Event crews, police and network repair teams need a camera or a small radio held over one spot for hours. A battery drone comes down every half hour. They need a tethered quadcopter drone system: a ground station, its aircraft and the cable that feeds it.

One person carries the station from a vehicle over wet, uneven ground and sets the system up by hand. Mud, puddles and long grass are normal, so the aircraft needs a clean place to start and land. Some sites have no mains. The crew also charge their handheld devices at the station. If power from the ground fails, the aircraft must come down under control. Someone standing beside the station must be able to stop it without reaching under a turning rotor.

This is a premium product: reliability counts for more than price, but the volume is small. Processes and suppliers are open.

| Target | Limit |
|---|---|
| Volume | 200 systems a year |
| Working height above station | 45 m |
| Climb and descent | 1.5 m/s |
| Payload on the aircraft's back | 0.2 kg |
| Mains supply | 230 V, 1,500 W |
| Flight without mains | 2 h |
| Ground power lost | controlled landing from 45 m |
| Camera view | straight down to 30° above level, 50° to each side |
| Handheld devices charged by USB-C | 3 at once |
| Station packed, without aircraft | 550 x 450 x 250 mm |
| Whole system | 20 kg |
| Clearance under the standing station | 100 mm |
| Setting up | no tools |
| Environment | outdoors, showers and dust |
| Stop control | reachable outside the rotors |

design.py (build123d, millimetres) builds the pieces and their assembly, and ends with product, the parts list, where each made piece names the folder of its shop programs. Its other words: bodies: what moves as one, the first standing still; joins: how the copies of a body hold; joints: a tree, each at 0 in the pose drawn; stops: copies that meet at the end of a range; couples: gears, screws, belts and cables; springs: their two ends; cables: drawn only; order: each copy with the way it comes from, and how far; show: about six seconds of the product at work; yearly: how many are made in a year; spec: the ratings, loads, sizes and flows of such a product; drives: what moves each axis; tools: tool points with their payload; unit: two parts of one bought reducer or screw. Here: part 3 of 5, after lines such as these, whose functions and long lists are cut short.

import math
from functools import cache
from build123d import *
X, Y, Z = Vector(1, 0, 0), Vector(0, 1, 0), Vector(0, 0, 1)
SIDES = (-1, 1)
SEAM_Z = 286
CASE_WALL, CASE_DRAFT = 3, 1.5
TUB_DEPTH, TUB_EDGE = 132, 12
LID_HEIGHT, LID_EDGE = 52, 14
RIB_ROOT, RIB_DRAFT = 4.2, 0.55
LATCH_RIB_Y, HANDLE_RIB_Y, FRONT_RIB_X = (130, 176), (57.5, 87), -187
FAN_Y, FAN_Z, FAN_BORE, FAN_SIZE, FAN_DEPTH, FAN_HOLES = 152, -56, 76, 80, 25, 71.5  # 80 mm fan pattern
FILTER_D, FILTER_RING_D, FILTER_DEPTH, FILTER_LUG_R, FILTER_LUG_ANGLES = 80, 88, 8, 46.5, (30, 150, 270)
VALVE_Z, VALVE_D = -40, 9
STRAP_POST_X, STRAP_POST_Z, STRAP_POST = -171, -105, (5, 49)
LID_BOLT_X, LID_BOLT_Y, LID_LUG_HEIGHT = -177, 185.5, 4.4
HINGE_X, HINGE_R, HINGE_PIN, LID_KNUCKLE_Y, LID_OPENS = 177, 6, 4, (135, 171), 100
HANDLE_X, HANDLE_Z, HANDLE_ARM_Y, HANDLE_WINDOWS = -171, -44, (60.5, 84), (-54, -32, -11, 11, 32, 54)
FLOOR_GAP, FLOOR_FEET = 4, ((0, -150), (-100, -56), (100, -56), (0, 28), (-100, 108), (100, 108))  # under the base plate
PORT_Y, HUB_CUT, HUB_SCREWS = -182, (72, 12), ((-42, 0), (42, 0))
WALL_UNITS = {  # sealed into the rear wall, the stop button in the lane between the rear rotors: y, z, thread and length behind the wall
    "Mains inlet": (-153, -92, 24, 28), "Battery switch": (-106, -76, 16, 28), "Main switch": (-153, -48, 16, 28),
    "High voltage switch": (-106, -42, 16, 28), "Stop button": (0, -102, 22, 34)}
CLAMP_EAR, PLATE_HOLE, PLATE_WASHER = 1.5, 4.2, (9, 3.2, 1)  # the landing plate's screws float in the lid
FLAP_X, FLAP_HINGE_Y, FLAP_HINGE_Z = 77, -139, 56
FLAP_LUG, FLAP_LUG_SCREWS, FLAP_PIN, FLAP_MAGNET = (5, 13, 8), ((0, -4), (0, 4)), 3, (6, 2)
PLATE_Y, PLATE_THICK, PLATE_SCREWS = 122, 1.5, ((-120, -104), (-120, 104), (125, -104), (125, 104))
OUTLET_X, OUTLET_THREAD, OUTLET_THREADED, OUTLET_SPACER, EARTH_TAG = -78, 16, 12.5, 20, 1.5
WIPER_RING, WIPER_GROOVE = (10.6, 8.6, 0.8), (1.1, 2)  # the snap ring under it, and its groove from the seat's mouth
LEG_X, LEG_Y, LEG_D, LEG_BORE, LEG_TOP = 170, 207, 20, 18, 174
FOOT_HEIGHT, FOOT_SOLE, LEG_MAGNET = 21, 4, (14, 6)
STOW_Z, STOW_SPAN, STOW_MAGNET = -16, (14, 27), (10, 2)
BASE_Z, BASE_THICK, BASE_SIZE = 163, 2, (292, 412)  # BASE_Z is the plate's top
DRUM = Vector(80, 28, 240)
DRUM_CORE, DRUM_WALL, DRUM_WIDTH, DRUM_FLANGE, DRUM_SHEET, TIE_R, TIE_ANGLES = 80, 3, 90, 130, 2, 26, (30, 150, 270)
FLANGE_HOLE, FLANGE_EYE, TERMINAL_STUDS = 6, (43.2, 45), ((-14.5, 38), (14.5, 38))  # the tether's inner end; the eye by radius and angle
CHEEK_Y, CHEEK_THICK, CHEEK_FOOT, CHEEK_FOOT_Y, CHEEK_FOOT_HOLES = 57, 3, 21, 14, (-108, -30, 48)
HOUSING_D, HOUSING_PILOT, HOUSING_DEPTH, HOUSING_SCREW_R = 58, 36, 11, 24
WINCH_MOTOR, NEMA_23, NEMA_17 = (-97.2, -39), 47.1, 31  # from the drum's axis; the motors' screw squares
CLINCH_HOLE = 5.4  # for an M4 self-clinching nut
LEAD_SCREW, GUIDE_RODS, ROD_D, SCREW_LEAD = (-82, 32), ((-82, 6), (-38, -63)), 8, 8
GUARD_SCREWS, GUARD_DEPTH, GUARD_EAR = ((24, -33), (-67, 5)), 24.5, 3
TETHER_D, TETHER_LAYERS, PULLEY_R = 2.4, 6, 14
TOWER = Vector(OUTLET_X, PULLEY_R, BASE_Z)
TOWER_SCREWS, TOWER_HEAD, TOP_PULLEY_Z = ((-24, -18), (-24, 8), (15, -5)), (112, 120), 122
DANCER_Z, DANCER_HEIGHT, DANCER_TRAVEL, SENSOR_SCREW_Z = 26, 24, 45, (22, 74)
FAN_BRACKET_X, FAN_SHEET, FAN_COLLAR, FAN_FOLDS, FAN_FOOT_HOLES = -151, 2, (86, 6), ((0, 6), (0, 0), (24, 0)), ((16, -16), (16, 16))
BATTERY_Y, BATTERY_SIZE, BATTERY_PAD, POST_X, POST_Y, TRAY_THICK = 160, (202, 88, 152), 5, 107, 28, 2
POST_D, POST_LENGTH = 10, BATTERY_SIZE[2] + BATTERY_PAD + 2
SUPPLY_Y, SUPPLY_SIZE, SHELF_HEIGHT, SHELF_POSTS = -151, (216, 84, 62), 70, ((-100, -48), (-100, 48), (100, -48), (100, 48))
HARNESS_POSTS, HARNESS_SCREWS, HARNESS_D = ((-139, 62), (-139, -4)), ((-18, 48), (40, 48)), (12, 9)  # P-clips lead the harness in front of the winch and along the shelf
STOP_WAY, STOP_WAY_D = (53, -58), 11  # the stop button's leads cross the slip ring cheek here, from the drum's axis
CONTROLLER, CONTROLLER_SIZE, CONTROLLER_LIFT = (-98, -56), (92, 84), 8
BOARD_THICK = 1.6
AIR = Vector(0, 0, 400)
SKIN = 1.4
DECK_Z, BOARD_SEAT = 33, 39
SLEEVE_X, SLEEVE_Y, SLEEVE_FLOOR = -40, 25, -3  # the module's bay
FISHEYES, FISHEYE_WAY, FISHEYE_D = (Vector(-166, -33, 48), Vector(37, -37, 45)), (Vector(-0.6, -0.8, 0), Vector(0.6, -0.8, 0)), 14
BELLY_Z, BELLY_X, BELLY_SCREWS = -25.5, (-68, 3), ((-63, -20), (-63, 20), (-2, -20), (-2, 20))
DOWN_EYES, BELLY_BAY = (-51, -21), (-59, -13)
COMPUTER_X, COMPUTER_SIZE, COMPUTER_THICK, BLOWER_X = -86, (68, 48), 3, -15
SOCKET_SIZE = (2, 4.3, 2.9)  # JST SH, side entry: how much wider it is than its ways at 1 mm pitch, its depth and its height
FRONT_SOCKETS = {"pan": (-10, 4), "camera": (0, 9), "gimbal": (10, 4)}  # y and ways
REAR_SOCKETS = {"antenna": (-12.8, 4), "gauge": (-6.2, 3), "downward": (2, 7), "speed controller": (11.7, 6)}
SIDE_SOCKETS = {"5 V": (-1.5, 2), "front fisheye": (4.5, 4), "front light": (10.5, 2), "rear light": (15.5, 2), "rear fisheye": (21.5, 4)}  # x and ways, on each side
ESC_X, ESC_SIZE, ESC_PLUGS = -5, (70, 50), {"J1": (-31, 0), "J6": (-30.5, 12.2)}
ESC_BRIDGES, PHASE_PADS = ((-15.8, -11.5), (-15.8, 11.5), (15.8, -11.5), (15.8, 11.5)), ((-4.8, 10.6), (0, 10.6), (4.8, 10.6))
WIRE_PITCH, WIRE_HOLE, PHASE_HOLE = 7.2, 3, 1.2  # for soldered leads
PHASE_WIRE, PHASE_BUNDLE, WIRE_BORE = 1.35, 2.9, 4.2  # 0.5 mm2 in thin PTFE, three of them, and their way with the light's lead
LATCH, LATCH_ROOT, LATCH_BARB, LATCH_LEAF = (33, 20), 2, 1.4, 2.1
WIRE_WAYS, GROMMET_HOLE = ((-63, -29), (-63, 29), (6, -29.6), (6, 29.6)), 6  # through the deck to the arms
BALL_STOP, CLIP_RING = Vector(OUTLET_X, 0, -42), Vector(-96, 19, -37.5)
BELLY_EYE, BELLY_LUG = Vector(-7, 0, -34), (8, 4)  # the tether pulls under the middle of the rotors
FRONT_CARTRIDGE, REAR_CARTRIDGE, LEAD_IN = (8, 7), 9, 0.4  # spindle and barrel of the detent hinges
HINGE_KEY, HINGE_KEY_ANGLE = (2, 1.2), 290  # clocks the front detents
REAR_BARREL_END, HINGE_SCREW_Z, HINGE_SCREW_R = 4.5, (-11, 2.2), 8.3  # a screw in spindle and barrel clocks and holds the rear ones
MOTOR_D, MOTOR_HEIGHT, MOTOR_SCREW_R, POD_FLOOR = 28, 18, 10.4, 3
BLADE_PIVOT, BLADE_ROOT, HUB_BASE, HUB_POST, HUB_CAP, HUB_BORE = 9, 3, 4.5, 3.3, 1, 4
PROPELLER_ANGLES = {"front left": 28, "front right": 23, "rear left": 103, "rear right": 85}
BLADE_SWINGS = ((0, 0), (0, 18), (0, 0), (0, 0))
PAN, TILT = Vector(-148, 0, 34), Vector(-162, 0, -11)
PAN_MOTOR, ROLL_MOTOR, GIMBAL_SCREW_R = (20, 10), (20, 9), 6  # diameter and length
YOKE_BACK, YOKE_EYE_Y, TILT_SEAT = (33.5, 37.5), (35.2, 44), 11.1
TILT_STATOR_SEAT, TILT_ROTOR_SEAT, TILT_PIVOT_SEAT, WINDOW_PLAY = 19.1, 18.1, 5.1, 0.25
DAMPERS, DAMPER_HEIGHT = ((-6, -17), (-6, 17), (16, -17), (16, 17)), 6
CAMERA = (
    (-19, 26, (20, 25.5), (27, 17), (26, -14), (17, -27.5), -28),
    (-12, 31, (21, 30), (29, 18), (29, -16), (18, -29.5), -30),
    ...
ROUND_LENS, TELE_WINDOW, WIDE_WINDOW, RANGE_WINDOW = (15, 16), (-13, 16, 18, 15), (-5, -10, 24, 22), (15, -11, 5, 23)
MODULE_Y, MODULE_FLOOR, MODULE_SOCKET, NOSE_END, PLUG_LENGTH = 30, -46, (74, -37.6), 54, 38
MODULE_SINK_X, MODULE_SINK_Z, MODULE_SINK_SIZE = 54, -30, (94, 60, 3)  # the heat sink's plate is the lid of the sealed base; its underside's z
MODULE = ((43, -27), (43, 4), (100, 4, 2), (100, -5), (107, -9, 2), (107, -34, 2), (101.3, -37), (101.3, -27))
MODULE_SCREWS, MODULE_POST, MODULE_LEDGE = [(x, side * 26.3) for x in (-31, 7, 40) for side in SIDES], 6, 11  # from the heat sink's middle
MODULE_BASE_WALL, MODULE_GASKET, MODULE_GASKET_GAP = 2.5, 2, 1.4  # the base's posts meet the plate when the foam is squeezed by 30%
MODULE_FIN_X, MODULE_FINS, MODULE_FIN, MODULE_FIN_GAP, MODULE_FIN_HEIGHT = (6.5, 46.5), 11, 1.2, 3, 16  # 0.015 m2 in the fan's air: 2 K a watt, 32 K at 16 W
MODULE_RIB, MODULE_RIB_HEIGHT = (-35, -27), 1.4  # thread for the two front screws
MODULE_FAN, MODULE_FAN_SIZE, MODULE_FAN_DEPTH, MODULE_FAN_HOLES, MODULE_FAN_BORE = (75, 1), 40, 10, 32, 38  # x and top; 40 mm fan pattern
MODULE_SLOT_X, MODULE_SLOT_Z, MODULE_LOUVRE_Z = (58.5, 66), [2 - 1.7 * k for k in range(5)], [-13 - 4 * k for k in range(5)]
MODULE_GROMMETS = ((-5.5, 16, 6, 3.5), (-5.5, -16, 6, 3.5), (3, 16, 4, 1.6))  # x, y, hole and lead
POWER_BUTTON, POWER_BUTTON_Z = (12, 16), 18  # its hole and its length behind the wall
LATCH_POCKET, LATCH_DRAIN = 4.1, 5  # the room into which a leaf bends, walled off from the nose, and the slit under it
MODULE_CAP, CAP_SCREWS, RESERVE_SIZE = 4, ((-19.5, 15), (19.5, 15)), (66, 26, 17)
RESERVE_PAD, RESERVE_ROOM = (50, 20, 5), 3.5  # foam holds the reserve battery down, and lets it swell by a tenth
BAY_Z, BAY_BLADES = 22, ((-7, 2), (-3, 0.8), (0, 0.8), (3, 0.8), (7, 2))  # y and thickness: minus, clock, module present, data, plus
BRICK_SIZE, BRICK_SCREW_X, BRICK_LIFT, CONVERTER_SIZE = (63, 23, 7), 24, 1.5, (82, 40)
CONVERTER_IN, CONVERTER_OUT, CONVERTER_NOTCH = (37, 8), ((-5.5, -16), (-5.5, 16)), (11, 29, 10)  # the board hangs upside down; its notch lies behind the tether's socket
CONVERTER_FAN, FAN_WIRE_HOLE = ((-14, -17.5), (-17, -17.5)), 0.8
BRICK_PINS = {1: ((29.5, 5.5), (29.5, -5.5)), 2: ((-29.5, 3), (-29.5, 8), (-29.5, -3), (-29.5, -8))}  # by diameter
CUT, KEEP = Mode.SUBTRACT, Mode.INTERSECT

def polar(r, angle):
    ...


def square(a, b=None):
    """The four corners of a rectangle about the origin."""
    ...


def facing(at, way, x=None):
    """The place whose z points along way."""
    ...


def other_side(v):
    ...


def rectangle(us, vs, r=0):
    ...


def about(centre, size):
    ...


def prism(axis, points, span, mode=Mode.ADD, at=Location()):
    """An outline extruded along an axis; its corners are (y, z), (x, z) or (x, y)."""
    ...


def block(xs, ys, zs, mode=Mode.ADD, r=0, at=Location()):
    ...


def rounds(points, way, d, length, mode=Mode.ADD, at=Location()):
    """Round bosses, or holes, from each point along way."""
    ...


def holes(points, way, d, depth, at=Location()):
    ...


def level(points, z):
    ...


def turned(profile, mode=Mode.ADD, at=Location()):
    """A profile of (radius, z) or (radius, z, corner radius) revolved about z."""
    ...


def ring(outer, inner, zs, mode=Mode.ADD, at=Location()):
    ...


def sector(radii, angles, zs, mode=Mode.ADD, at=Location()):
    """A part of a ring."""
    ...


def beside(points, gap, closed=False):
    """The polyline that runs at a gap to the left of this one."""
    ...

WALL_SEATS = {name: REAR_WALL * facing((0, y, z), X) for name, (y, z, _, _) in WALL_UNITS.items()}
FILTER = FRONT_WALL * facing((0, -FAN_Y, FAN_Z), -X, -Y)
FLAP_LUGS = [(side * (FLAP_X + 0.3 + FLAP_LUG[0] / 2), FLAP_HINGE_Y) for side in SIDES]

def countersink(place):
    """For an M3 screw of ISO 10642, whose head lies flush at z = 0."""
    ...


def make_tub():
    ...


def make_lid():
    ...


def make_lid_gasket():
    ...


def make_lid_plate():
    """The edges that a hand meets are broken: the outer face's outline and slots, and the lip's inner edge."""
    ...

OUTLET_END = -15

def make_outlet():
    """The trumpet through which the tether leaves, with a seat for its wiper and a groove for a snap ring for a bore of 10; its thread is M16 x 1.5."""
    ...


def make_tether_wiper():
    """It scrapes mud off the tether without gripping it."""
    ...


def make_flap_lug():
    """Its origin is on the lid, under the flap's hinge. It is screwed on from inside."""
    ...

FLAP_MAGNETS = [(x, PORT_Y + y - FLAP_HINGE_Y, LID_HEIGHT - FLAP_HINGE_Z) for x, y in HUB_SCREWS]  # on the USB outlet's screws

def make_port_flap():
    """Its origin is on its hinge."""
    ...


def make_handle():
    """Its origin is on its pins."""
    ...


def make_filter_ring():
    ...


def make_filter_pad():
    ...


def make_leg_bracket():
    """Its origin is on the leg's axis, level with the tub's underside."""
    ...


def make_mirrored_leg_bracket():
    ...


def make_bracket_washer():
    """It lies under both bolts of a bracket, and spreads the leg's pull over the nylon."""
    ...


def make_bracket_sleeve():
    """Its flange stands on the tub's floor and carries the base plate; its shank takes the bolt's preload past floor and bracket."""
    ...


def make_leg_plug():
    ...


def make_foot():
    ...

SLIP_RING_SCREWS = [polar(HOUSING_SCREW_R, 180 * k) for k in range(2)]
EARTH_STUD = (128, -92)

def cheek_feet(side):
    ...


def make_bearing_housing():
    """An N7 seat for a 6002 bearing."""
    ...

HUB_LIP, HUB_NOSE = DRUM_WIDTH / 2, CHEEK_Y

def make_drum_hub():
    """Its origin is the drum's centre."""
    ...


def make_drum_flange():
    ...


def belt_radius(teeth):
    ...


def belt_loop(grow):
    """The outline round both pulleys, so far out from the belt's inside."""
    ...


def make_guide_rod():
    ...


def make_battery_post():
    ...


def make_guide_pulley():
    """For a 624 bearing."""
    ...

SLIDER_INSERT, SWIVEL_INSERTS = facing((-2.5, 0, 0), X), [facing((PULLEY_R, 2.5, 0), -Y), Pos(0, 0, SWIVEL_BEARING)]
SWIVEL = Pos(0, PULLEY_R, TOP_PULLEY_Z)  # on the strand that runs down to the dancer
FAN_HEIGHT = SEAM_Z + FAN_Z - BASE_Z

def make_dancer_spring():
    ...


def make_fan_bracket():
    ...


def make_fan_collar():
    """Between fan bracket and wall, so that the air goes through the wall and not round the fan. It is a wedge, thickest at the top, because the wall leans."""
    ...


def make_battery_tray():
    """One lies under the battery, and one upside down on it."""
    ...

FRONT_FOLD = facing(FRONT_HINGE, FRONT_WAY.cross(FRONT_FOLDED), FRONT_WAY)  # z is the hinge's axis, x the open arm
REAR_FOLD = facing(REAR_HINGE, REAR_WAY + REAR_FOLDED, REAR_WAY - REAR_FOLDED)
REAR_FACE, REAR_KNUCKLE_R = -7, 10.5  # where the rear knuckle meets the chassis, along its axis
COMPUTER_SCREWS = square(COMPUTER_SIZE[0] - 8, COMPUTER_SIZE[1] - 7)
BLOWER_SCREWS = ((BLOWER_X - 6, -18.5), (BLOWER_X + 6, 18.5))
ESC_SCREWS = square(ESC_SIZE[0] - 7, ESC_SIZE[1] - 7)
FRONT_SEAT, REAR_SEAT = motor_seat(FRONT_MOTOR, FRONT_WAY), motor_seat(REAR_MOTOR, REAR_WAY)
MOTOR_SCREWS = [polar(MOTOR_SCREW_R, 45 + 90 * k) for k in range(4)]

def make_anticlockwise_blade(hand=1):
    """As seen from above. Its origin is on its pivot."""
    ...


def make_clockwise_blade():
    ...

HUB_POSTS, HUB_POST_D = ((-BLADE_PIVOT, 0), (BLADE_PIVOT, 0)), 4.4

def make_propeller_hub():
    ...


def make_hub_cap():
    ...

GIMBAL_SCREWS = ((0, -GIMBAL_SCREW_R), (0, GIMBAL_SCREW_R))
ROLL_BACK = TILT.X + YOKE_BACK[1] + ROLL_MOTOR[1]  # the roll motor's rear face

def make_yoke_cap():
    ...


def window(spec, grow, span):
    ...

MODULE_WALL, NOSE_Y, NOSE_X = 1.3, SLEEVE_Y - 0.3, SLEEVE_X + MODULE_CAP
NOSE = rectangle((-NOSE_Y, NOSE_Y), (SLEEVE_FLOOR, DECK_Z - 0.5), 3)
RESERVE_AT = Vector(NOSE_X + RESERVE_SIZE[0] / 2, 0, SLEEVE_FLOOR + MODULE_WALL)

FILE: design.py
def make_module_cap():
    """It carries the plug, and shuts the reserve battery into the module's nose."""
    with BuildPart() as cap:
        prism("x", NOSE, (SLEEVE_X, NOSE_X))
        chamfer(cap.faces().sort_by(Axis.X)[0].edges(), 1)
        block((SLEEVE_X, NOSE_X), about(0, 22.3), about(BAY_Z, 8.3), CUT)
        holes([(SLEEVE_X, y, z) for y, z in CAP_SCREWS], X, 2.4, MODULE_CAP)
        holes([(SLEEVE_X, y, z) for y, z in CAP_SCREWS], X, 4.6, 2)
    return cap.part


SINK_TOP = MODULE_SINK_Z + MODULE_SINK_SIZE[2]
SHELL_INSERTS = [(MODULE_SINK_X + x, y) for x, y in MODULE_SCREWS[2:]]  # heat-set, M3
MODULE_FAN_SCREWS = [(MODULE_FAN[0] + x, y) for x, y in square(MODULE_FAN_HOLES)]

def make_module_shell():
    """A hood over the heat sink's fins and fan, through which rain may run, and walled off from it a nose of the battery's shape, which holds the reserve and latches into the aircraft."""
    half, wall, (button_x, button_z) = NOSE_Y, MODULE_WALL, LATCH
    (length, width, height), floor, (fan_x, fan_z), roof = RESERVE_SIZE, RESERVE_AT.Z, MODULE_FAN, MODULE[1][1]
    inside, leaf_face, tunnel = beside(MODULE, -wall, closed=True), half - LATCH_LEAF, floor + height + RESERVE_ROOM
    with BuildPart() as shell:
        prism("y", MODULE, (-MODULE_Y, MODULE_Y))
        prism("x", NOSE, (NOSE_X, NOSE_END))
        prism("y", [(NOSE_END, MODULE_FLOOR), (NOSE_END, roof - wall), *inside[2:5], (inside[4][0], MODULE_FLOOR)], about(0, 2 * (MODULE_Y - wall)), CUT)
        block((inside[0][0], NOSE_END - wall), about(0, 2 * (MODULE_Y - wall)), (SINK_TOP, roof - wall), CUT)  # the leads rise here
        prism("x", rectangle(about(0, 2 * (half - wall)), (SLEEVE_FLOOR + wall, DECK_Z - 0.5 - wall), 2), (NOSE_X, NOSE_END - wall), CUT)
        with BuildPart():  # tunnel and stop for the reserve battery, bosses for cap, screws and fan, and the latches' pockets
            block((NOSE_X + 7, NOSE_X + length + 2), about(0, width + 0.6 + 2 * wall), (tunnel, tunnel + 1.6))
            for side, (y, z) in zip(SIDES, CAP_SCREWS):
                block((NOSE_X, NOSE_X + length + 2), (side * (width / 2 + 0.3), side * (width / 2 + 0.3 + wall)), (floor - 0.5, tunnel))
                block((NOSE_X + length, NOSE_X + length + 2), (side * 9.5, side * (width / 2 + 1)), (floor - 0.5, tunnel))
                block((NOSE_X, NOSE_X + 10), (y - side * 3, side * (half - 0.5)), about(z, 6))
                block((LATCH_ROOT - 5, button_x + 8 + wall), (side * (leaf_face - LATCH_POCKET - wall), side * (half - 0.5)), (button_z - 7 - LATCH_DRAIN - wall, button_z + 8 + wall))
            rounds(level(SHELL_INSERTS, SINK_TOP), Z, 7.2, 9)
            for x, y in SHELL_INSERTS:
                block(about(x, 7.2), (y, math.copysign(MODULE_Y - 0.5, y)), (SINK_TOP, SINK_TOP + 9))
            block(about(fan_x, MODULE_FAN_SIZE), about(0, MODULE_FAN_SIZE), (fan_z, roof - 0.5), r=3)
        holes([(NOSE_X, y, z) for y, z in CAP_SCREWS], X, 1.7, 8.5)
        holes(level(SHELL_INSERTS, SINK_TOP), Z, 4, 7.5)
        holes([(NOSE_END, 0, POWER_BUTTON_Z)], -X, POWER_BUTTON[0] + 0.2, wall)
        for side in SIDES:
            prism("y", [(LATCH_ROOT, button_z - 7 - LATCH_DRAIN), (button_x + 8, button_z - 7 - LATCH_DRAIN), (button_x + 8, button_z + 8), (LATCH_ROOT, button_z + 8), (LATCH_ROOT, button_z + 7),
                        (button_x + 7, button_z + 7), (button_x + 7, button_z - 7), (LATCH_ROOT, button_z - 7)], (side * leaf_face, side * (half + 1)), CUT)
            block((LATCH_ROOT, button_x + 8), (side * (leaf_face - LATCH_POCKET), side * leaf_face), (button_z - 7 - LATCH_DRAIN, button_z + 8), CUT)
            turned([(5, 0), (6.9, 0), (6.9, 14, 1.5), (0, 14), (0, 12.5), (5, 12.5)], at=facing((button_x, side * half, button_z), side * Y))
            holes([(button_x, side * half, button_z)], -side * Y, 10, LATCH_LEAF)
            prism("z", [(11, side * (half - 0.5)), (18, side * (half + LATCH_BARB)), (19, side * (half + LATCH_BARB)), (19, side * (half - 0.5))], about(button_z, 10))
        with BuildPart(mode=CUT):  # the air comes in by the roof, and leaves by the sides' slots and the rear louvres
            for k in range(-3, 4):
                block(about(fan_x + 5 * k, 3.8), about(0, 2 * math.sqrt((MODULE_FAN_BORE / 2) ** 2 - (5 * k) ** 2) - 3), (fan_z, roof), r=1.8)
            for side in SIDES:
                for z in MODULE_SLOT_Z:
                    block(MODULE_SLOT_X, (side * (MODULE_Y - wall), side * MODULE_Y), about(z, 0.8))
                for z in MODULE_LOUVRE_Z:
                    block((inside[4][0], MODULE[4][0]), (side * 1, side * 24), about(z, 2.6))
        block((MODULE[0][0], inside[0][0]), (-2, 2), (SINK_TOP, SINK_TOP + 1.2), CUT)  # drains the leads' shaft
        for x, y in MODULE_FAN_SCREWS:
            countersink(Pos(x, y, roof))
    return shell.part


def make_reserve_pad():
    length, width, thick = RESERVE_PAD
    with BuildPart() as pad:
        block(about(0, length), about(0, width), (0, thick), r=3)
    return pad.part


def module_rim(zs):
    """A band round the heat sink's outline that widens at each screw."""
    length, width, _ = MODULE_SINK_SIZE
    with BuildPart(mode=Mode.PRIVATE) as rim:
        block(about(0, length), about(0, width), zs, r=3)
        with BuildPart(mode=CUT):
            block(about(0, length - 2 * MODULE_BASE_WALL), about(0, width - 2 * MODULE_BASE_WALL), zs, r=1)
            holes(level(MODULE_SCREWS, zs[0]), Z, MODULE_LEDGE, zs[1] - zs[0])
    return rim.part


def make_module_base():
    """The sealed tray round converter, board and socket: all that is at 400 V. Its origin is on the heat sink's underside."""
    (length, width, _), bottom = MODULE_SINK_SIZE, MODULE_FLOOR - MODULE_SINK_Z
    socket = Vector(MODULE_SOCKET[0] - MODULE_SINK_X, -MODULE_Y, MODULE_SOCKET[1] - MODULE_SINK_Z)
    with BuildPart() as base:
        add(module_rim((bottom, -MODULE_GASKET_GAP)))
        block(about(0, length), about(0, width), (bottom, bottom + SKIN), r=3)
        rounds(level(MODULE_SCREWS, bottom), Z, MODULE_POST, -bottom)
        holes(level(MODULE_SCREWS, bottom), Z, 3.3, -bottom)
        ring(7, 4, (0, 0.6), at=facing((-26, -MODULE_Y, -6), -Y))
        rounds([socket], -Y, 14.5, 2)
        holes([socket - 2 * Y], Y, 10.3, 2 + MODULE_BASE_WALL)
    return base.part


def make_module_gasket():
    """It passes inside the screws."""
    with BuildPart() as gasket:
        add(module_rim((-MODULE_GASKET, 0)))
        for x, y in MODULE_SCREWS:
            block(about(x, MODULE_POST + 0.2), (y - math.copysign(MODULE_POST / 2 + 0.1, y), 2 * y), (-MODULE_GASKET, 0), CUT, MODULE_POST / 2 + 0.1)
    return gasket.part


def module_fins():
    return [about((MODULE_FIN + MODULE_FIN_GAP) * (k - MODULE_FINS // 2), MODULE_FIN) for k in range(MODULE_FINS)]


def make_module_heat_sink():
    """Its origin is on its underside, against which the converter is screwed."""
    length, width, thick = MODULE_SINK_SIZE
    with BuildPart() as sink:
        block(about(0, length), about(0, width), (0, thick), r=3)
        block(MODULE_RIB, about(0, width), (thick, thick + MODULE_RIB_HEIGHT))
        for ys in module_fins():
            block(MODULE_FIN_X, ys, (thick, thick + MODULE_FIN_HEIGHT))
        block(about(BRICK_SCREW_X, 8), about(0, 6), (thick, thick + MODULE_FIN_HEIGHT), CUT, 3)  # for a screw's head
        holes(level(MODULE_SCREWS[:2], 0), Z, 3, thick + MODULE_RIB_HEIGHT)
        holes(level(MODULE_SCREWS[2:], 0) + [(side * BRICK_SCREW_X, 0, 0) for side in SIDES], Z, 3.4, thick)
        for x, y, d, _ in MODULE_GROMMETS:
            holes([(x, y, 0)], Z, d, thick)
    return sink.part


def board_outline(size, notch=None):
    """A notch in its +y edge is (from x, to x, down to y)."""
    corners = rectangle(about(0, size[0]), about(0, size[1]), 2)
    if notch:
        left, right, foot = notch
        corners[3:3] = [(right, size[1] / 2, 1), (right, foot, 2), (left, foot, 2), (left, size[1] / 2, 1)]
    return corners


def bare_board(corners, *drilled):
    """Drilled: (diameter, points)."""
    with BuildPart() as board:
        prism("z", corners, (0, BOARD_THICK))
        for d, points in drilled:
            holes(level(points, 0), Z, d, BOARD_THICK)
    return board.part


def wire_pairs(*centres):
    return [(x, y + side * WIRE_PITCH / 2) for x, y in centres for side in SIDES]


def make_speed_controller_board():
    phases = [(x + math.copysign(1, y) * u, y + math.copysign(1, y) * v) for x, y in ESC_BRIDGES for u, v in PHASE_PADS]
    return bare_board(board_outline(ESC_SIZE), (2.7, ESC_SCREWS), (WIRE_HOLE, wire_pairs(ESC_PLUGS["J1"])), (PHASE_HOLE, phases))


def make_converter_board():
    pins = [(d + 0.3, points) for d, points in BRICK_PINS.items()]
    return bare_board(board_outline(CONVERTER_SIZE, CONVERTER_NOTCH), (WIRE_HOLE, [*wire_pairs(CONVERTER_IN), *CONVERTER_OUT]), (FAN_WIRE_HOLE, CONVERTER_FAN), *pins)


# ---------------------------------------------------------------- bought parts, to their catalogue sizes

HEADS = {"ISO4762": {2: (3.8, 2), 3: (5.5, 3), 4: (7, 4)}, "ISO7380": {3: (5.7, 1.65), 4: (7.6, 2.2), 5: (9.5, 2.75)},
         "ISO7045": {2: (4, 1.6)}, "TAPPING": {2.2: (4.2, 1.8), 2.9: (5.5, 2.4)}}


def hexagon(flats, zs, mode=Mode.ADD):
    return prism("z", [polar(flats / math.sqrt(3), 60 * k) for k in range(6)], zs, mode)


@cache
def screw(standard, d, length):
    with BuildPart() as part:
        tip = (0.1 * d, 0.8 * d) if standard == "TAPPING" else (0.38 * d, 0.12 * d)
        turned([(0, -length), (tip[0], -length), (d / 2, tip[1] - length), (d / 2, 0), (0, 0)])
        if standard == "ISO4017":
            hexagon(8, (0, 3.5))
        elif standard == "ISO10642":  # its length includes its head
            turned([(0, -0.62 * d), (d / 2, -0.62 * d), (1.12 * d, 0), (0, 0)])
            hexagon(2 * d / 3, (-0.4 * d, 0), CUT)
        elif standard == "ISO4026":
            hexagon(d / 2, (-2, 0), CUT)
        else:
            across, height = HEADS[standard][d]
            crown = [(across / 2, height, 0.1 * d)] if standard == "ISO4762" else [(across / 2, 0.2 * height), (0.36 * across, 0.8 * height, d / 2), (0.2 * across, height)]
            turned([(0, 0), (across / 2, 0), *crown, (0, height)])
            hexagon(0.6 * d, (0.45 * height, height), CUT)
    return part.part


@cache
def nut(d, flats, height, collar=0):
    with BuildPart() as part:
        hexagon(flats, (0, height))
        if collar:
            turned([(0, height), (0.47 * flats, height), (0.4 * flats, height + collar), (0, height + collar)])
        holes([(0, 0, 0)], Z, d, height + collar)
    return part.part


def tube(outer, inner, *zs):
    with BuildPart() as part:
        ring(outer, inner, zs)
    return part.part


def lathed(*profile):
    with BuildPart() as part:
        turned(profile)
    return part.part


def dowel(d, length):
    return lathed((0, 0), (0.4 * d, 0), (d / 2, 0.1 * d), (d / 2, length - 0.1 * d), (0.4 * d, length), (0, length))


def knurled_pin(d, length):
    """Its last 3 mm are knurled."""
    with BuildPart() as pin:
        add(dowel(d, length))
        for k in range(6):
            block(about(0, d + 0.08), (-0.2, 0.2), (length - 3, length - 0.1 * d), at=Rot(0, 0, 30 * k))
    return pin.part


def make_lead_nut():
    """Its origin is under its flange."""
    with BuildPart() as flange_nut:
        ring(10.2, 8.1, (-10, 5))
        ring(22, 8.1, (0, 3.5))
        holes([(*polar(8, 90 * k), 0) for k in range(4)], Z, 3.5, 3.5)
    return flange_nut.part


def make_eye_clip():
    with BuildPart() as clip:
        ring(14, 7, (0, 0.9))
        block((-2.9, 2.9), (-8, 0), (0, 1), CUT)
    return clip.part


def make_wiper_ring():
    outer, inner, thick = WIPER_RING
    with BuildPart() as snap_ring:
        sector((inner / 2, outer / 2), (20, 340), (0, thick))
    return snap_ring.part


def earth_tag(outer, bore, thick):
    """Its tail points to -x."""
    with BuildPart() as tag:
        rounds([(0, 0, 0)], Z, outer, thick)
        block((-outer / 2 - 7, 0), (-2, 2), (0, thick))
        holes([(0, 0, 0)], Z, bore, thick)
    return tag.part


def bearing(bore, outside, width):
    """Inner and outer ring."""
    middle = bore + 0.32 * (outside - bore)
    return tube(middle, bore, 0, width), lathed((middle / 2 + 0.1, 0.3), (outside * 0.44, 0.3), (outside * 0.44, 0), (outside / 2, 0), (outside / 2, width),
                                                 (outside * 0.44, width), (outside * 0.44, width - 0.3), (middle / 2 + 0.1, width - 0.3))


def cased_unit(size, screws, fins=0):
    """A supply in its case, with M4 holes in its underside and a terminal block on its +y side."""
    length, width, height = size
    with BuildPart() as unit:
        block(about(0, length), about(0, width), (0, height), r=3)
        for k in range(fins):
            block(about(0, length), about((k - (fins - 1) / 2) * (width - 12) / fins, 4), (height - 10, height), CUT)
        block(about(0, 0.6 * length), (width / 2 - 8, width), (height - 16, height), CUT)
        holes(level(screws, 0), Z, 4, 8)
    return unit.part


def make_battery():
    length, width, height = BATTERY_SIZE
    with BuildPart() as battery:
        block(about(0, length), about(0, width), (0, height), r=8)
        fillet(battery.faces().sort_by(Axis.Z)[-1].edges(), 3)
        block((-98, -70), (-width, -24), (100, 118), CUT)  # XT90 sockets, and the plug for its switch
    return battery.part


def make_fan():
    """It blows toward its struts: in through the filter, and, turned round, out through the slots."""
    with BuildPart() as fan:
        block(about(0, FAN_SIZE), about(0, FAN_SIZE), (0, FAN_DEPTH), r=4)
        ring(FAN_BORE, 32, (0, FAN_DEPTH), CUT)
        for k in range(4):
            block((15, 39), (-1.2, 1.2), (FAN_DEPTH - 3, FAN_DEPTH), at=Rot(0, 0, 45 + 90 * k))
        for k in range(7):
            block((14, 36), (-10, 10), (-0.6, 0.6), at=Pos(0, 0, 11) * Rot(0, 0, 360 / 7 * k) * Rot(40, 0, 0))
        holes(level(square(FAN_HOLES), 0), Z, 4.4, FAN_DEPTH)
    return fan.part


def flange_motor(size, length, pattern, d, depth, pilot, shaft):
    """A motor's case, behind its flange at z = 0."""
    with BuildPart() as motor:
        block(about(0, size), about(0, size), (-length, 0), r=4)
        ring(2 * size, size - 1, (12 - length, -8), CUT)
        rounds([(0, 0, 0)], Z, pilot, 1.6)
        holes(level(square(pattern), 0), -Z, d, depth)
        holes([(0, 0, 2)], -Z, shaft + 0.1, 22)
    return motor.part


def timing_pulley(teeth, bore, hub, set_screw):
    r = belt_radius(teeth)
    with BuildPart() as pulley:
        rounds([(0, 0, -5)], Z, 2 * r, 10)
        holes([(*polar(r - 0.3, 360 * k / teeth), -5) for k in range(teeth)], Z, 1.8, 10)
        rounds([(0, 0, -6), (0, 0, 5)], Z, 2 * r + 4, 1)
        if hub:
            rounds([(0, 0, -6)], -Z, 18, hub)
        holes([(0, 0, -20)], Z, bore, 40)
        holes([(0, 0, set_screw)], Y, 4, 2 * r)
    return pulley.part


def make_belt():
    with BuildPart() as belt:
        extrude(belt_loop(1.4), 4.5, both=True)
        extrude(belt_loop(0), 4.5, both=True, mode=CUT)
    return belt.part


def make_slip_ring_housing():
    with BuildPart() as housing:
        turned([(4.1, 0), (28, 0), (28, 3), (12, 3), (12, 30, 1), (0, 30), (0, 8), (4.1, 8)])
        holes(level(SLIP_RING_SCREWS, 0), Z, 3.4, 3)
    return housing.part


def boxed(*blocks, drilled=(), d=0, r=1):
    """A small unit of blocks (xs, ys, zs), with holes along z."""
    with BuildPart() as unit:
        for limits in blocks:
            block(*limits, r=r)
        if drilled:
            holes(level(drilled, -50), Z, d, 100)
    return unit.part


def wall_unit(name, *head):
    """Its gasket lies on the wall at z = 0, and its threaded barrel reaches in."""
    _, _, d, depth = WALL_UNITS[name]
    return lathed((0, -depth), (d / 2 - 1, -depth), (d / 2 - 1, -12), (d / 2, -12), (d / 2, 0), (d / 2 + 3, 0), (d / 2 + 3, 2.5, 0.8), *head)


def clamp_eye(d):
    """Where the middle of a P-clip's lead lies: y and z from its screw and its seat."""
    return -d / 2 - 6, -d / 2 - CLAMP_EAR


def lead_clamp(hole, d=5):
    """A P-clip under its seat; the lead runs along x."""
    with BuildPart() as clamp:
        block((-5, 5), (clamp_eye(d)[0], 4.5), (-CLAMP_EAR, 0))
        rounds([(-5, *clamp_eye(d))], X, d + 2 * CLAMP_EAR, 10)
        holes([(-5, *clamp_eye(d))], X, d, 10)
        holes([(0, 0, 0)], -Z, hole, CLAMP_EAR)
    return clamp.part


def make_tether_terminal():
    """It lies on the drum's flange; its cord grip is on its +x side."""
    with BuildPart() as terminal:
        block((-10.5, 10.5), (35, 52), (0, 7.5), r=1)
        block((-18, 18), (35, 41.5), (0, 2), r=1)
        rounds([(10, 47.5, 3.7)], X, 6.4, 6)
        holes([(8, 47.5, 3.7)], X, TETHER_D, 8)
        holes(level(TERMINAL_STUDS, 0), Z, 3.4, 2)
    return terminal.part


def keyed(body, d, zs):
    """A part of a front hinge's cartridge; its key points to +x."""
    with BuildPart() as part:
        add(body)
        block((d / 2 - 0.5, d / 2 + HINGE_KEY[1]), about(0, HINGE_KEY[0]), zs)
    return part.part


def make_rear_spindle():
    bore, outside = WIRE_BORE / 2, REAR_CARTRIDGE / 2
    with BuildPart() as spindle:
        turned([(bore, -17), (outside, -17), (outside, REAR_FACE), (2.9, REAR_FACE), (2.9, 0), (bore, 0)])
        holes([(0, -outside, HINGE_SCREW_Z[0])], Y, 2, 2 * outside)
    return spindle.part


def make_rear_barrel():
    """The wires leave by its window, toward +x."""
    bore, outside = WIRE_BORE / 2, REAR_CARTRIDGE / 2
    with BuildPart() as barrel:
        turned([(2.95, REAR_FACE + 0.3), (outside, REAR_FACE + 0.3), (outside, REAR_BARREL_END), (bore, REAR_BARREL_END), (bore, 0.1), (2.95, 0.1)])
        block((0, outside), about(0, WIRE_BORE - 0.1), (0.6, REAR_BARREL_END), CUT)
        holes([(0, -outside, HINGE_SCREW_Z[1])], Y, 2, 2 * outside)
    return barrel.part


def make_usb_hub():
    """Its gasket is at z = 0, under the lid, and its face lies flush with the lid's top."""
    with BuildPart() as hub:
        block((-47, 47), (-16, 16), (-15, 0), r=2)
        block(about(0, HUB_CUT[0] - 0.6), about(0, HUB_CUT[1] - 0.6), (0, CASE_WALL), r=2)
        for k in range(4):
            block(about(14 * k - 29, 8.4), about(0, 2.6), (-4.5, CASE_WALL), CUT, 1.25)  # USB-C
        block(about(27, 12.6), about(0, 5.2), (-6.5, CASE_WALL), CUT)  # USB-A
        holes(level(HUB_SCREWS, 0), -Z, 3, 7)
    return hub.part


def make_motor_stator():
    with BuildPart() as stator:
        turned([(1.55, 0), (MOTOR_D / 2 - 0.5, 0), (MOTOR_D / 2 - 0.5, 2), (12, 2), (12, 3.4), (4.5, 3.4), (4.5, 13.7), (1.55, 13.7)])
        with BuildSketch(Plane.XY.offset(3.8)):
            with PolarLocations(7.7, 12):
                Rectangle(7.4, 2.4)
            with PolarLocations(11.3, 12):
                Rectangle(1, 4.8)
        extrude(amount=9.8)
        holes(level(MOTOR_SCREWS, 0), Z, 2, 3.4)
    return stator.part


def make_motor_bell():
    top = MOTOR_HEIGHT
    with BuildPart() as bell:
        turned([(0, 0.5), (1.5, 0.5), (1.5, top - 4), (12.4, top - 4), (12.4, 2.6), (MOTOR_D / 2, 2.6), (MOTOR_D / 2, top, 1), (1.98, top), (1.98, top + 2), (0, top + 2)])
        holes([(*polar(8.5, a), top) for a in (50, 90, 130, 230, 270, 310)], -Z, 4.5, 4)
        holes(level(HUB_POSTS, top), -Z, 2, 4)
    return bell.part


def gimbal_motor(d, length, screws=True):
    """Stator (from z = 0 up) and rotor (from the gap to z = length), with a hollow shaft."""
    with BuildPart() as stator:
        turned([(2.55, 0), (d / 2, 0), (d / 2, length / 2 - 0.15), (2.55, length / 2 - 0.15)])
        if screws:
            holes(level(GIMBAL_SCREWS, 0), Z, 2, length / 2)
    with BuildPart() as rotor:
        turned([(1.8, 0.5), (2.5, 0.5), (2.5, length / 2 + 0.15), (d / 2 - 0.5, length / 2 + 0.15), (d / 2 - 0.5, length), (1.8, length)])
        if screws:
            holes([(0, y, length) if length == PAN_MOTOR[1] else (y, 0, length) for _, y in GIMBAL_SCREWS], -Z, 2, 4)
    return stator.part, rotor.part


def make_camera_block():
    face, half = CAMERA[0][0], [(17, 25), (22, 19), (22, 6), (19, 3), (19, -16), (14, -23)]
    with BuildPart() as camera:
        prism("x", [*half, *((-y, z) for y, z in half[::-1])], (face + 8, 7))
        block((6, 16), (-15, 15), (-16, 14), r=2)
        rounds([(face - 1, *ROUND_LENS)], X, 17 - 2 * WINDOW_PLAY, 10)
        for spec, front in ((TELE_WINDOW, 1.5), (WIDE_WINDOW, 1.5), (RANGE_WINDOW, 0.3)):
            window(spec, -WINDOW_PLAY, (face + front, face + 9))
        holes([(face - 1, *ROUND_LENS), (face - 1, *TELE_WINDOW[:2]), (face - 1, *WIDE_WINDOW[:2])], X, 12.1, 5)
    return camera.part


def make_flight_computer():
    (length, width), (wider, deep, high) = COMPUTER_SIZE, SOCKET_SIZE
    with BuildPart() as computer:
        block(about(0, length), about(0, width), (0, 1.2), r=3)
        block((-25, -2), (-17, 17), (1.2, COMPUTER_THICK), r=1)
        block((2, 25), (-17, 17), (1.2, COMPUTER_THICK), r=1)
        rounds(level(COMPUTER_SCREWS, 0), Z, 5, COMPUTER_THICK)
        for side, sockets in zip(SIDES, (FRONT_SOCKETS, REAR_SOCKETS)):
            for y, ways in sockets.values():
                block((side * length / 2, side * (length / 2 - deep)), about(y, ways + wider), (1.2, 1.2 + high))
            for x, ways in SIDE_SOCKETS.values():
                block(about(x, ways + wider), (side * width / 2, side * (width / 2 - deep)), (1.2, 1.2 + high))
        holes(level(COMPUTER_SCREWS, 0), Z, 2.4, COMPUTER_THICK)
    return computer.part


def make_blower():
    with BuildPart() as blower:
        prism("z", [(BLOWER_X - 15, -15, 12), (BLOWER_X + 17, -15), (BLOWER_X + 17, 15), (BLOWER_X - 15, 15, 12)], (0, 7))
        for x, y in BLOWER_SCREWS:
            block(about(x, 6), (y * 0.7, y * 1.17), (0, 2), r=2)
        holes(level(BLOWER_SCREWS, 0), Z, 2.2, 2)
        ring(20, 10, (1, 7), CUT, Pos(BLOWER_X, 0))
        block((BLOWER_X + 8, BLOWER_X + 17), (-13, 13), (1, 6), CUT)
    return blower.part


def make_down_sensor():
    with BuildPart() as sensor:
        block((DOWN_EYES[0] - 7, DOWN_EYES[1] + 7), (-9, 9), (0, 4), r=2)
        for x in DOWN_EYES:
            turned([(0, 0), (5.5, 0), (5.5, -1.6), (3.5, -2.8, 4), (0, -3)], at=Pos(x, 0))
        block(about(sum(DOWN_EYES) / 2, 11.8), (-4.9, 4.9), (-1.4, 0), r=2)
    return sensor.part


def make_tether_clip():
    """A ball stop that grips the tether, with a swivel, a ring, and a wire leader to its snap ring. Its origin is the ball's centre."""
    hook, snap = CLIP_RING - BALL_STOP, BELLY_EYE - BALL_STOP - 5.5 * Z
    with BuildPart() as clip:
        Sphere(7.6)
        with Locations(facing(hook, X), facing(snap, X)):
            Torus(5.5, 0.6)
        with Locations(hook - 5.5 * Z, snap - 5.5 * Z):
            Sphere(1.5)
        rounds([hook - 5.5 * Z], snap - hook, 1, (snap - hook).length)
        start = hook - 5.5 * Y
        rounds([start], -start, 1.6, start.length - 5)
        rounds([start * 0.92], -start, 2.8, 0.3 * start.length)  # the swivel's barrel
        with Locations(start * 0.55):
            Sphere(3)
        turned([(0, 6), (1.5, 6), (1.5, 9.2), (5.5, 9.2, 0.8), (5.5, 11.8, 0.8), (0, 11.8)])  # the thumb screw that grips the tether
        turned([(0, 6), (1.2, 6), (1.2, 8.5), (2.2, 8.5, 0.6), (2.2, 11.5, 1), (0, 11.5)], at=facing((0, 0, 0), (1, -1, -1.3)))
        holes([(0, 0, -9)], Z, TETHER_D + 0.2, 9)
        holes([(0, 0, -1)], Vector(-1, -1, 0), TETHER_D + 0.2, 9)
    return clip.part


def make_bay_connector():
    with BuildPart() as header:
        block((-11, 11), (-4, 4), (-6, 0))
        for y, thick in BAY_BLADES:
            block(about(y, thick), (-2.5, 2.5), (0, 5))
    return header.part


def make_module_plug():
    with BuildPart() as plug:
        block((-11, 11), (-4, 4), (0, 8))
        for y, thick in BAY_BLADES:
            block(about(y, thick), (-2.5, 2.5), (0, 5.5), CUT)
    return plug.part


def make_module_fan():
    """Its inlet is at z = 0, and it blows toward its struts."""
    with BuildPart() as fan:
        block(about(0, MODULE_FAN_SIZE), about(0, MODULE_FAN_SIZE), (0, MODULE_FAN_DEPTH), r=3)
        ring(MODULE_FAN_BORE, 18, (0, MODULE_FAN_DEPTH), CUT)
        for k in range(4):
            block((8, 19.5), (-0.8, 0.8), (MODULE_FAN_DEPTH - 1.5, MODULE_FAN_DEPTH), at=Rot(0, 0, 45 + 90 * k))
        for k in range(7):
            block((7, 17.8), (-4.5, 4.5), (-0.4, 0.4), at=Pos(0, 0, 4.5) * Rot(0, 0, 360 / 7 * k) * Rot(40, 0, 0))
        holes(level(square(MODULE_FAN_HOLES), 0), Z, 3, MODULE_FAN_DEPTH)
    return fan.part


def make_power_button():
    """Its gasket lies on the wall at z = 0, and its clips spring out behind it."""
    d, depth = POWER_BUTTON
    return lathed((0, -depth), (d / 2 - 0.5, -depth), (d / 2 - 0.5, -5), (d / 2 + 0.45, -MODULE_WALL), (d / 2, -MODULE_WALL), (d / 2, 0), (d / 2 + 1.5, 0), (d / 2 + 1.5, 1.5, 0.5),
                  (4.5, 1.5), (4.5, 2.5, 0.5), (0, 2.5))


def make_tether_plug():
    """Its bayonet ring, its collar and its ribbed strain relief."""
    with BuildPart() as plug:
        turned([(5.5, 3), (7, 3), (7, 14), (5.8, 15), (5.8, 19, 0.5), (5, 19), (4.6, 31), (3.4, PLUG_LENGTH, 1.5), (0, PLUG_LENGTH), (0, 9), (5.5, 9)])
        for z in (22, 25, 28, 31):
            ring(12, 8, (z, z + 1), CUT)
    return plug.part


def make_converter_brick():
    length, width, height = BRICK_SIZE
    with BuildPart() as brick:
        block(about(0, length), about(0, width), (0, height), r=1)
        holes([(side * BRICK_SCREW_X, 0, 0) for side in SIDES], Z, 3, 6)
        for d, points in BRICK_PINS.items():
            rounds(level(points, height), Z, d + 1, BRICK_LIFT)  # the board stands on these shoulders
            rounds(level(points, height + BRICK_LIFT), Z, d, BOARD_THICK + 1)
    return brick.part


# ---------------------------------------------------------------- places

def mirrored(place):
    """The same place on the aircraft's other side."""
    return facing(other_side(place.position), other_side(place.z_axis.direction), other_side(place.x_axis.direction))


def each(place, points, z, way=Z):
    """Places for screws whose heads point along way."""
    return [place * facing((x, y, z), way) for x, y in points]


CASE, FLYER = Pos(0, 0, SEAM_Z), Pos(AIR)
DECK, PORTS = CASE * Pos(0, 0, LID_HEIGHT), CASE * Pos(0, PORT_Y, LID_HEIGHT - CASE_WALL)
PLATE_SEATS = each(DECK, PLATE_SCREWS, -CASE_WALL, -Z)
LEAD_CLAMP = DECK * Pos(*PLATE_SCREWS[2], -CASE_WALL - PLATE_WASHER[2]) * Rot(0, 0, 90)
LID_BOLTS = [CASE * Pos(LID_BOLT_X, side * LID_BOLT_Y, 0) for side in SIDES]
STRAP_RIB = RIB_ROOT / 2 + (STRAP_POST_Z + 4.5) * math.tan(math.radians(RIB_DRAFT))
STRAP_POSTS = [CASE * facing((STRAP_POST_X, y + STRAP_RIB, STRAP_POST_Z), -Y) for y in (-LATCH_RIB_Y[0], LATCH_RIB_Y[1])]
FLAP, OUTLET_UNDER = CASE * Pos(0, FLAP_HINGE_Y, FLAP_HINGE_Z), DECK * facing((OUTLET_X, 0, -CASE_WALL), -Z, -X)
LEGS = [(-LEG_X, -LEG_Y), (LEG_X, LEG_Y), (-LEG_X, LEG_Y), (LEG_X, -LEG_Y)]
BRACKETS = [Pos(x, y, SEAM_Z - TUB_DEPTH) * Rot(0, 0, 180 * (x > 0)) for x, y in LEGS]
BASE = Pos(0, 0, BASE_Z)
SPOOL = facing(DRUM, Y, -X)
SPOOL_ENDS = [SPOOL * Rot(0, 180, 0), SPOOL]
CHEEKS = [facing(DRUM + side * CHEEK_Y * Y, side * Y, X) for side in SIDES]
WINCH_AXIS, SCREW_AXIS = DRUM + Vector(WINCH_MOTOR[0], 0, WINCH_MOTOR[1]), DRUM + Vector(LEAD_SCREW[0], 0, LEAD_SCREW[1])
WINCH_FACE, TRAVERSE_FACE = facing(WINCH_AXIS + CHEEK_Y * Y, Y, X), facing(SCREW_AXIS - (CHEEK_Y + CHEEK_THICK) * Y, Y, X)
SLIDE, SLIP_RING = facing(SCREW_AXIS, Y, -X), CHEEKS[0] * Pos(0, 0, HOUSING_DEPTH)
YOKE = Pos(TOWER) * SWIVEL
PULLEYS = [facing(TOWER + DANCER_Z * Z, X), YOKE * facing((PULLEY_R, 0, 0), -Y)]
SMALL_BEARINGS = [*(place * Pos(0, 0, -2.5) for place in PULLEYS), YOKE * SWIVEL_INSERTS[1]]
EARTH_POST, ANCHOR = BASE * Pos(*EARTH_STUD, 0), SPOOL_ENDS[0] * Pos(0, 0, HUB_LIP + DRUM_SHEET)

FAN_FEET = [BASE * Pos(FAN_BRACKET_X, side * FAN_Y, 0) for side in SIDES]
FANS = [foot * facing((FAN_SHEET, 0, FAN_HEIGHT), X) for foot in FAN_FEET]
SHELF, TRAY = BASE * Pos(0, SUPPLY_Y, SHELF_HEIGHT), BASE * Pos(0, BATTERY_Y, 0)
SHELF_CLAMP = SHELF * Pos(*SHELF_POSTS[-1], 2)
FRONT_CLIPS = [*(BASE * Pos(*at, SHELF_HEIGHT) * Rot(0, 0, -90) for at in HARNESS_POSTS), SHELF * Pos(*SHELF_POSTS[1], 2)]  # x is the harness' way
SHELF_CLIPS = each(SHELF, HARNESS_SCREWS, 2)
STOP_GROMMET = facing(DRUM + Vector(STOP_WAY[0], -CHEEK_Y, STOP_WAY[1]), -Y)
CLAMP = TRAY * Pos(0, 0, TRAY_THICK + POST_LENGTH)
CLINCHES = [*(Pos(DRUM + side * CHEEK_Y * Y + CHEEK_THICK * Z) * Pos(*at) for side in SIDES for at in cheek_feet(side)),
            *(facing(DRUM + Vector(x, CHEEK_Y, z), -Y) for x, z in GUARD_SCREWS),
            *(place for foot, fan in zip(FAN_FEET, FANS) for place in each(foot, FAN_FOOT_HOLES, FAN_SHEET) + each(fan, square(FAN_HOLES), -FAN_SHEET, -Z))]
CARD = BASE * Pos(*CONTROLLER, CONTROLLER_LIFT)
COIL_R = DRUM_CORE / 2 + TETHER_LAYERS * TETHER_D

CORNERS = tuple(PROPELLER_ANGLES)  # front left, front right, rear left, rear right
FOLDS = [FLYER * place for fold in (FRONT_FOLD, REAR_FOLD) for place in (fold, mirrored(fold))]
SEATS = [FLYER * place for seat in (FRONT_SEAT, REAR_SEAT) for place in (seat, mirrored(seat))]
FRONT_KEYS = [fold * Rot(0, 0, -side * HINGE_KEY_ANGLE) for fold, side in zip(FOLDS, SIDES)]
HINGE_SCREWS = [fold * facing((0, side * HINGE_SCREW_R, z), side * Y) for fold, side in zip(FOLDS[2:], SIDES) for z in HINGE_SCREW_Z]
ROTORS = [seat * Rot(0, 0, angle - math.degrees(math.atan2(seat.x_axis.direction.Y, seat.x_axis.direction.X))) for seat, angle in zip(SEATS, PROPELLER_ANGLES.values())]
BLADES = [[rotor * Rot(0, 0, turn) * Pos(BLADE_PIVOT, 0, MOTOR_HEIGHT + HUB_BASE + 0.15) * Rot(0, 0, swing) for turn, swing in zip((0, 180), swings)]
          for rotor, swings in zip(ROTORS, BLADE_SWINGS)]
COMPUTER, ESC = FLYER * Pos(COMPUTER_X, 0, BOARD_SEAT), FLYER * Pos(ESC_X, 0, BOARD_SEAT)
SINK, BELLY = COMPUTER * Pos(0, 0, COMPUTER_THICK), FLYER * Pos(0, 0, BELLY_Z)
HEAD = FLYER * Pos(TILT)
PAN_DRIVE = FLYER * facing(PAN + PAN_MOTOR[1] * Z, -Z, X)
ROLL_DRIVE = FLYER * facing((ROLL_BACK, 0, TILT.Z), -X, Z)
TILT_DRIVE = HEAD * facing((0, 1 - YOKE_EYE_Y[1], 0), Y)
COOLER = FLYER * Pos(MODULE_SINK_X, 0, MODULE_SINK_Z)
CONVERTER = COOLER * Rot(180, 0, 0)  # brick and board hang under the heat sink
CONVERTER_CARD = CONVERTER * Pos(0, 0, BRICK_SIZE[2] + BRICK_LIFT)
SOCKET = FLYER * facing((MODULE_SOCKET[0], -MODULE_Y - 2, MODULE_SOCKET[1]), -Y)

if __name__ == "__main__":
    tapping, small_tapping, long_tapping = screw("TAPPING", 2.9, 9.5), screw("TAPPING", 2.2, 6.5), screw("TAPPING", 2.2, 9.5)
    m4, m3, m2, set_screw = screw("ISO7380", 4, 8), screw("ISO7380", 3, 6), screw("ISO7045", 2, 5), screw("ISO4026", 4, 6)
    bracket, other_bracket, leg, leg_plug, foot = make_leg_bracket(), make_mirrored_leg_bracket(), tube(LEG_D, LEG_BORE, FOOT_SOLE, LEG_TOP - 2), make_leg_plug(), make_foot()
    housing, hub, flange, rod, pulley = make_bearing_housing(), make_drum_hub(), make_drum_flange(), make_guide_rod(), make_guide_pulley()
    drum_bearing, pulley_bearing, tilt_bearing = bearing(15, 32, 9), bearing(4, 13, 5), bearing(5, 11, 5)
    fan_bracket, fan, post, spring = make_fan_bracket(), make_fan(), make_battery_post(), make_dancer_spring()
    button, switch_nut = wall_unit("Battery switch", (7, 2.5), (7, 4.5, 1), (0, 5)), nut(16, 19, 4)
    inside = {name: CASE * seat * facing((0, 0, -CASE_WALL), -Z) for name, seat in WALL_SEATS.items()}
    stow_magnet, terminal_stud = lathed(*rectangle((0, STOW_MAGNET[0] / 2), (0, STOW_MAGNET[1]))), lathed((0, 0), (1.5, 0), (1.5, 9.6), (1.15, 10), (0, 10))
    stator, bell, propeller_hub, hub_cap, yoke_cap = make_motor_stator(), make_motor_bell(), make_propeller_hub(), make_hub_cap(), make_yoke_cap()
    clockwise, anticlockwise = make_clockwise_blade(), make_anticlockwise_blade()
    pan_motor, roll_motor, tilt_motor = gimbal_motor(*PAN_MOTOR), gimbal_motor(*ROLL_MOTOR), gimbal_motor(19, 15, screws=False)
    magnet, washer, bolt, bolt_nut = lathed(*rectangle((0, LEG_MAGNET[0] / 2), (0, LEG_MAGNET[1]))), tube(10, 5.3, 0, 1), screw("ISO4017", 5, 20), nut(5, 8, 4.7, 1.5)
    clinch_nut, small_clinch_nut = (lathed((d / 2, -0.9), (shank / 2, -0.9), (shank / 2, 0), (body / 2, 0), (body / 2, 2), (d / 2, 2)) for d, shank, body in ((5, 6.4, 8.7), (4, CLINCH_HOLE, 7.9)))
    lock_nut, small_magnet, tray, collar = nut(4, 7, 3.2, 1.8), lathed(*rectangle((0, 3), (0, 3))), make_battery_tray(), make_fan_collar()
    strap_post = lathed((0, -2), (4.5, -2, 1.2), (4.5, 0), (STRAP_POST[0] / 2, 0), (STRAP_POST[0] / 2, STRAP_POST[1]), (2, STRAP_POST[1]), (2, STRAP_POST[1] - 12), (0, STRAP_POST[1] - 12))
    vent_plug = lathed((0, -1.5), (3.4, -1.5), (3.4, -4), (4.2, -4), (VALVE_D / 2 + 0.35, -CASE_WALL), (VALVE_D / 2, -CASE_WALL), (VALVE_D / 2, 0), (7, 0), (7, 2), (0, 2))
    cable_eye = lathed((4, -12.5), (4, -10.95), (3.5, -10.95), (3.5, -10), (4, -10), (4, 10), (5.5, 10), (5.5, 11.5), (4, 11.5), (2, 6, 6), (2, -7, 6), (3.4, -12.5))
    grommet, deck_grommet = (lathed((bore / 2, -1), (d / 2 + 0.2, -1), (d / 2 + 0.2, 0), (d / 2 + 1, 0), (d / 2 + 1, 1), (bore / 2, 1)) for d, bore in ((5, 3), (GROMMET_HOLE, WIRE_BORE)))
    front_spindle = keyed(lathed((0, -15), (4, -15), (4, -7.25), (1.5, -7.25), (1.5, 11), (0, 11)), FRONT_CARTRIDGE[0], (-15, -7.25))
    front_barrel = keyed(tube(FRONT_CARTRIDGE[1], 3.1, -7, 7), FRONT_CARTRIDGE[1], (-7, 7))
    rear_spindle, rear_barrel = make_rear_spindle(), make_rear_barrel()
    damper = lathed((0, -3.2), (1.2, -3.2), (2.1, -2), (1.5, -2), (1.5, 0), (3.5, 0, 1.4), (3.5, DAMPER_HEIGHT, 1.4), (1.5, DAMPER_HEIGHT), (1.5, DAMPER_HEIGHT + 1),
                    (2.1, DAMPER_HEIGHT + 1), (1.2, DAMPER_HEIGHT + 2.2), (0, DAMPER_HEIGHT + 2.2))
    fisheye = lathed((0, -9), (FISHEYE_D / 2, -9), (FISHEYE_D / 2, 0.6), (5.6, 0.6), (3.2, 2.2, 6), (0, 2.4))
    lens, light = lathed((0, 0), (6, 0), (6, 2), (4.5, 2), (2.5, 3, 5), (0, 3.2)), boxed(((-5.9, 5.9), (-2.4, 2.4), (0, 3)), r=2)
    pin, hinge_pin, flap_pin, dancer_rod = knurled_pin(HINGE_PIN, 32), knurled_pin(HINGE_PIN, 50), knurled_pin(FLAP_PIN, 10), dowel(5, TOWER_HEAD[1] - 4)
    standoff, shelf_post = tube(4.2, 3, 0, CONTROLLER_LIFT + BASE_THICK), nut(4, 7, SHELF_HEIGHT)
    small_nut, plate_washer, flap_lug, flap_magnet = nut(3, 5.5, 2.4, 1.6), tube(*PLATE_WASHER[:2], 0, PLATE_WASHER[2]), make_flap_lug(), lathed(*rectangle((0, FLAP_MAGNET[0] / 2), (0, FLAP_MAGNET[1])))
    bracket_washer, bracket_sleeve, plate_foot = make_bracket_washer(), make_bracket_sleeve(), lathed((0, 0), (6, 0), (5, -FLOOR_GAP), (0, -FLOOR_GAP))
    front_clip, shelf_clip = (lead_clamp(4.3, d) for d in HARNESS_D)
    assembly = Compound(children=[
        CASE * make_tub(),  # Tub-1
        CASE * make_lid(),  # Lid-1
        CASE * make_lid_gasket(),  # Lid gasket-1
        *[CASE * facing((HINGE_X, side * (LATCH_RIB_Y[0] - 2), 0), side * Y) * hinge_pin for side in SIDES],  # Hinge pin
        *[place * Pos(0, 0, LID_LUG_HEIGHT) * washer for place in LID_BOLTS],  # Lid washer
        *[place * Pos(0, 0, LID_LUG_HEIGHT + 1) * bolt for place in LID_BOLTS],  # Lid bolt
        *[place * facing((0, 0, -LID_LUG_HEIGHT), -Z) * bolt_nut for place in LID_BOLTS],  # Lid nut
        DECK * make_lid_plate(),  # Lid plate-1
        *[place * screw("ISO7380", 3, 12) for place in each(DECK, PLATE_SCREWS, PLATE_THICK)],  # Plate screw
        *[place * plate_washer for place in PLATE_SEATS],  # Plate washer
        *[place * Pos(0, 0, PLATE_WASHER[2] + CLAMP_EAR * (k == 2)) * small_nut for k, place in enumerate(PLATE_SEATS)],  # Plate nut
        DECK * Pos(OUTLET_X, 0, PLATE_THICK) * make_outlet(),  # Outlet-1
        DECK * Pos(OUTLET_X, 0, PLATE_THICK + OUTLET_END + WIPER_GROOVE[0] + WIPER_RING[2]) * make_tether_wiper(),  # Tether wiper-1
        DECK * Pos(OUTLET_X, 0, PLATE_THICK + OUTLET_END + WIPER_GROOVE[0]) * make_wiper_ring(),  # Wiper ring-1
        OUTLET_UNDER * tube(OUTLET_SPACER, OUTLET_THREAD + 0.2, -CASE_WALL, 0),  # Outlet spacer-1
        OUTLET_UNDER * earth_tag(28, OUTLET_THREAD + 0.2, EARTH_TAG),  # Earth tag-1
        OUTLET_UNDER * Pos(0, 0, EARTH_TAG) * nut(OUTLET_THREAD, 24, 8),  # Outlet nut-1
        PORTS * make_usb_hub(),  # USB outlet-1
        *[place * screw("ISO10642", 3, 8) for place in each(PORTS, HUB_SCREWS, CASE_WALL)],  # USB screw
        LEAD_CLAMP * lead_clamp(3.4),  # Lead clamp-1
        *[place * flap_lug for place in each(DECK, FLAP_LUGS, 0)],  # Flap lug
        *[place * long_tapping for lug in each(DECK, FLAP_LUGS, 0) for place in each(lug, FLAP_LUG_SCREWS, -CASE_WALL, -Z)],  # Lug screw
        FLAP * make_port_flap(),  # Port flap-1
        *[FLAP * Pos(*at) * flap_magnet for at in FLAP_MAGNETS],  # Flap magnet
        *[FLAP * facing((side * (FLAP_X - 6.2), 0, 0), side * X) * flap_pin for side in SIDES],  # Flap pin
        CASE * Pos(HANDLE_X, 0, HANDLE_Z) * make_handle(),  # Handle-1
        *[CASE * facing((HANDLE_X, side * (HANDLE_RIB_Y[0] - 1), HANDLE_Z), side * Y) * pin for side in SIDES],  # Handle pin
        *[place * strap_post for place in STRAP_POSTS],  # Strap post
        *[place * Pos(0, 0, STRAP_POST[1]) * m4 for place in STRAP_POSTS],  # Strap screw, thread lock
        CASE * FILTER * make_filter_ring(),  # Filter ring-1
        CASE * FILTER * Pos(0, 0, 2) * make_filter_pad(),  # Filter pad-1
        *[place * tapping for place in each(CASE * FILTER, [polar(FILTER_LUG_R, a) for a in FILTER_LUG_ANGLES], -CASE_WALL, -Z)],  # Filter screw
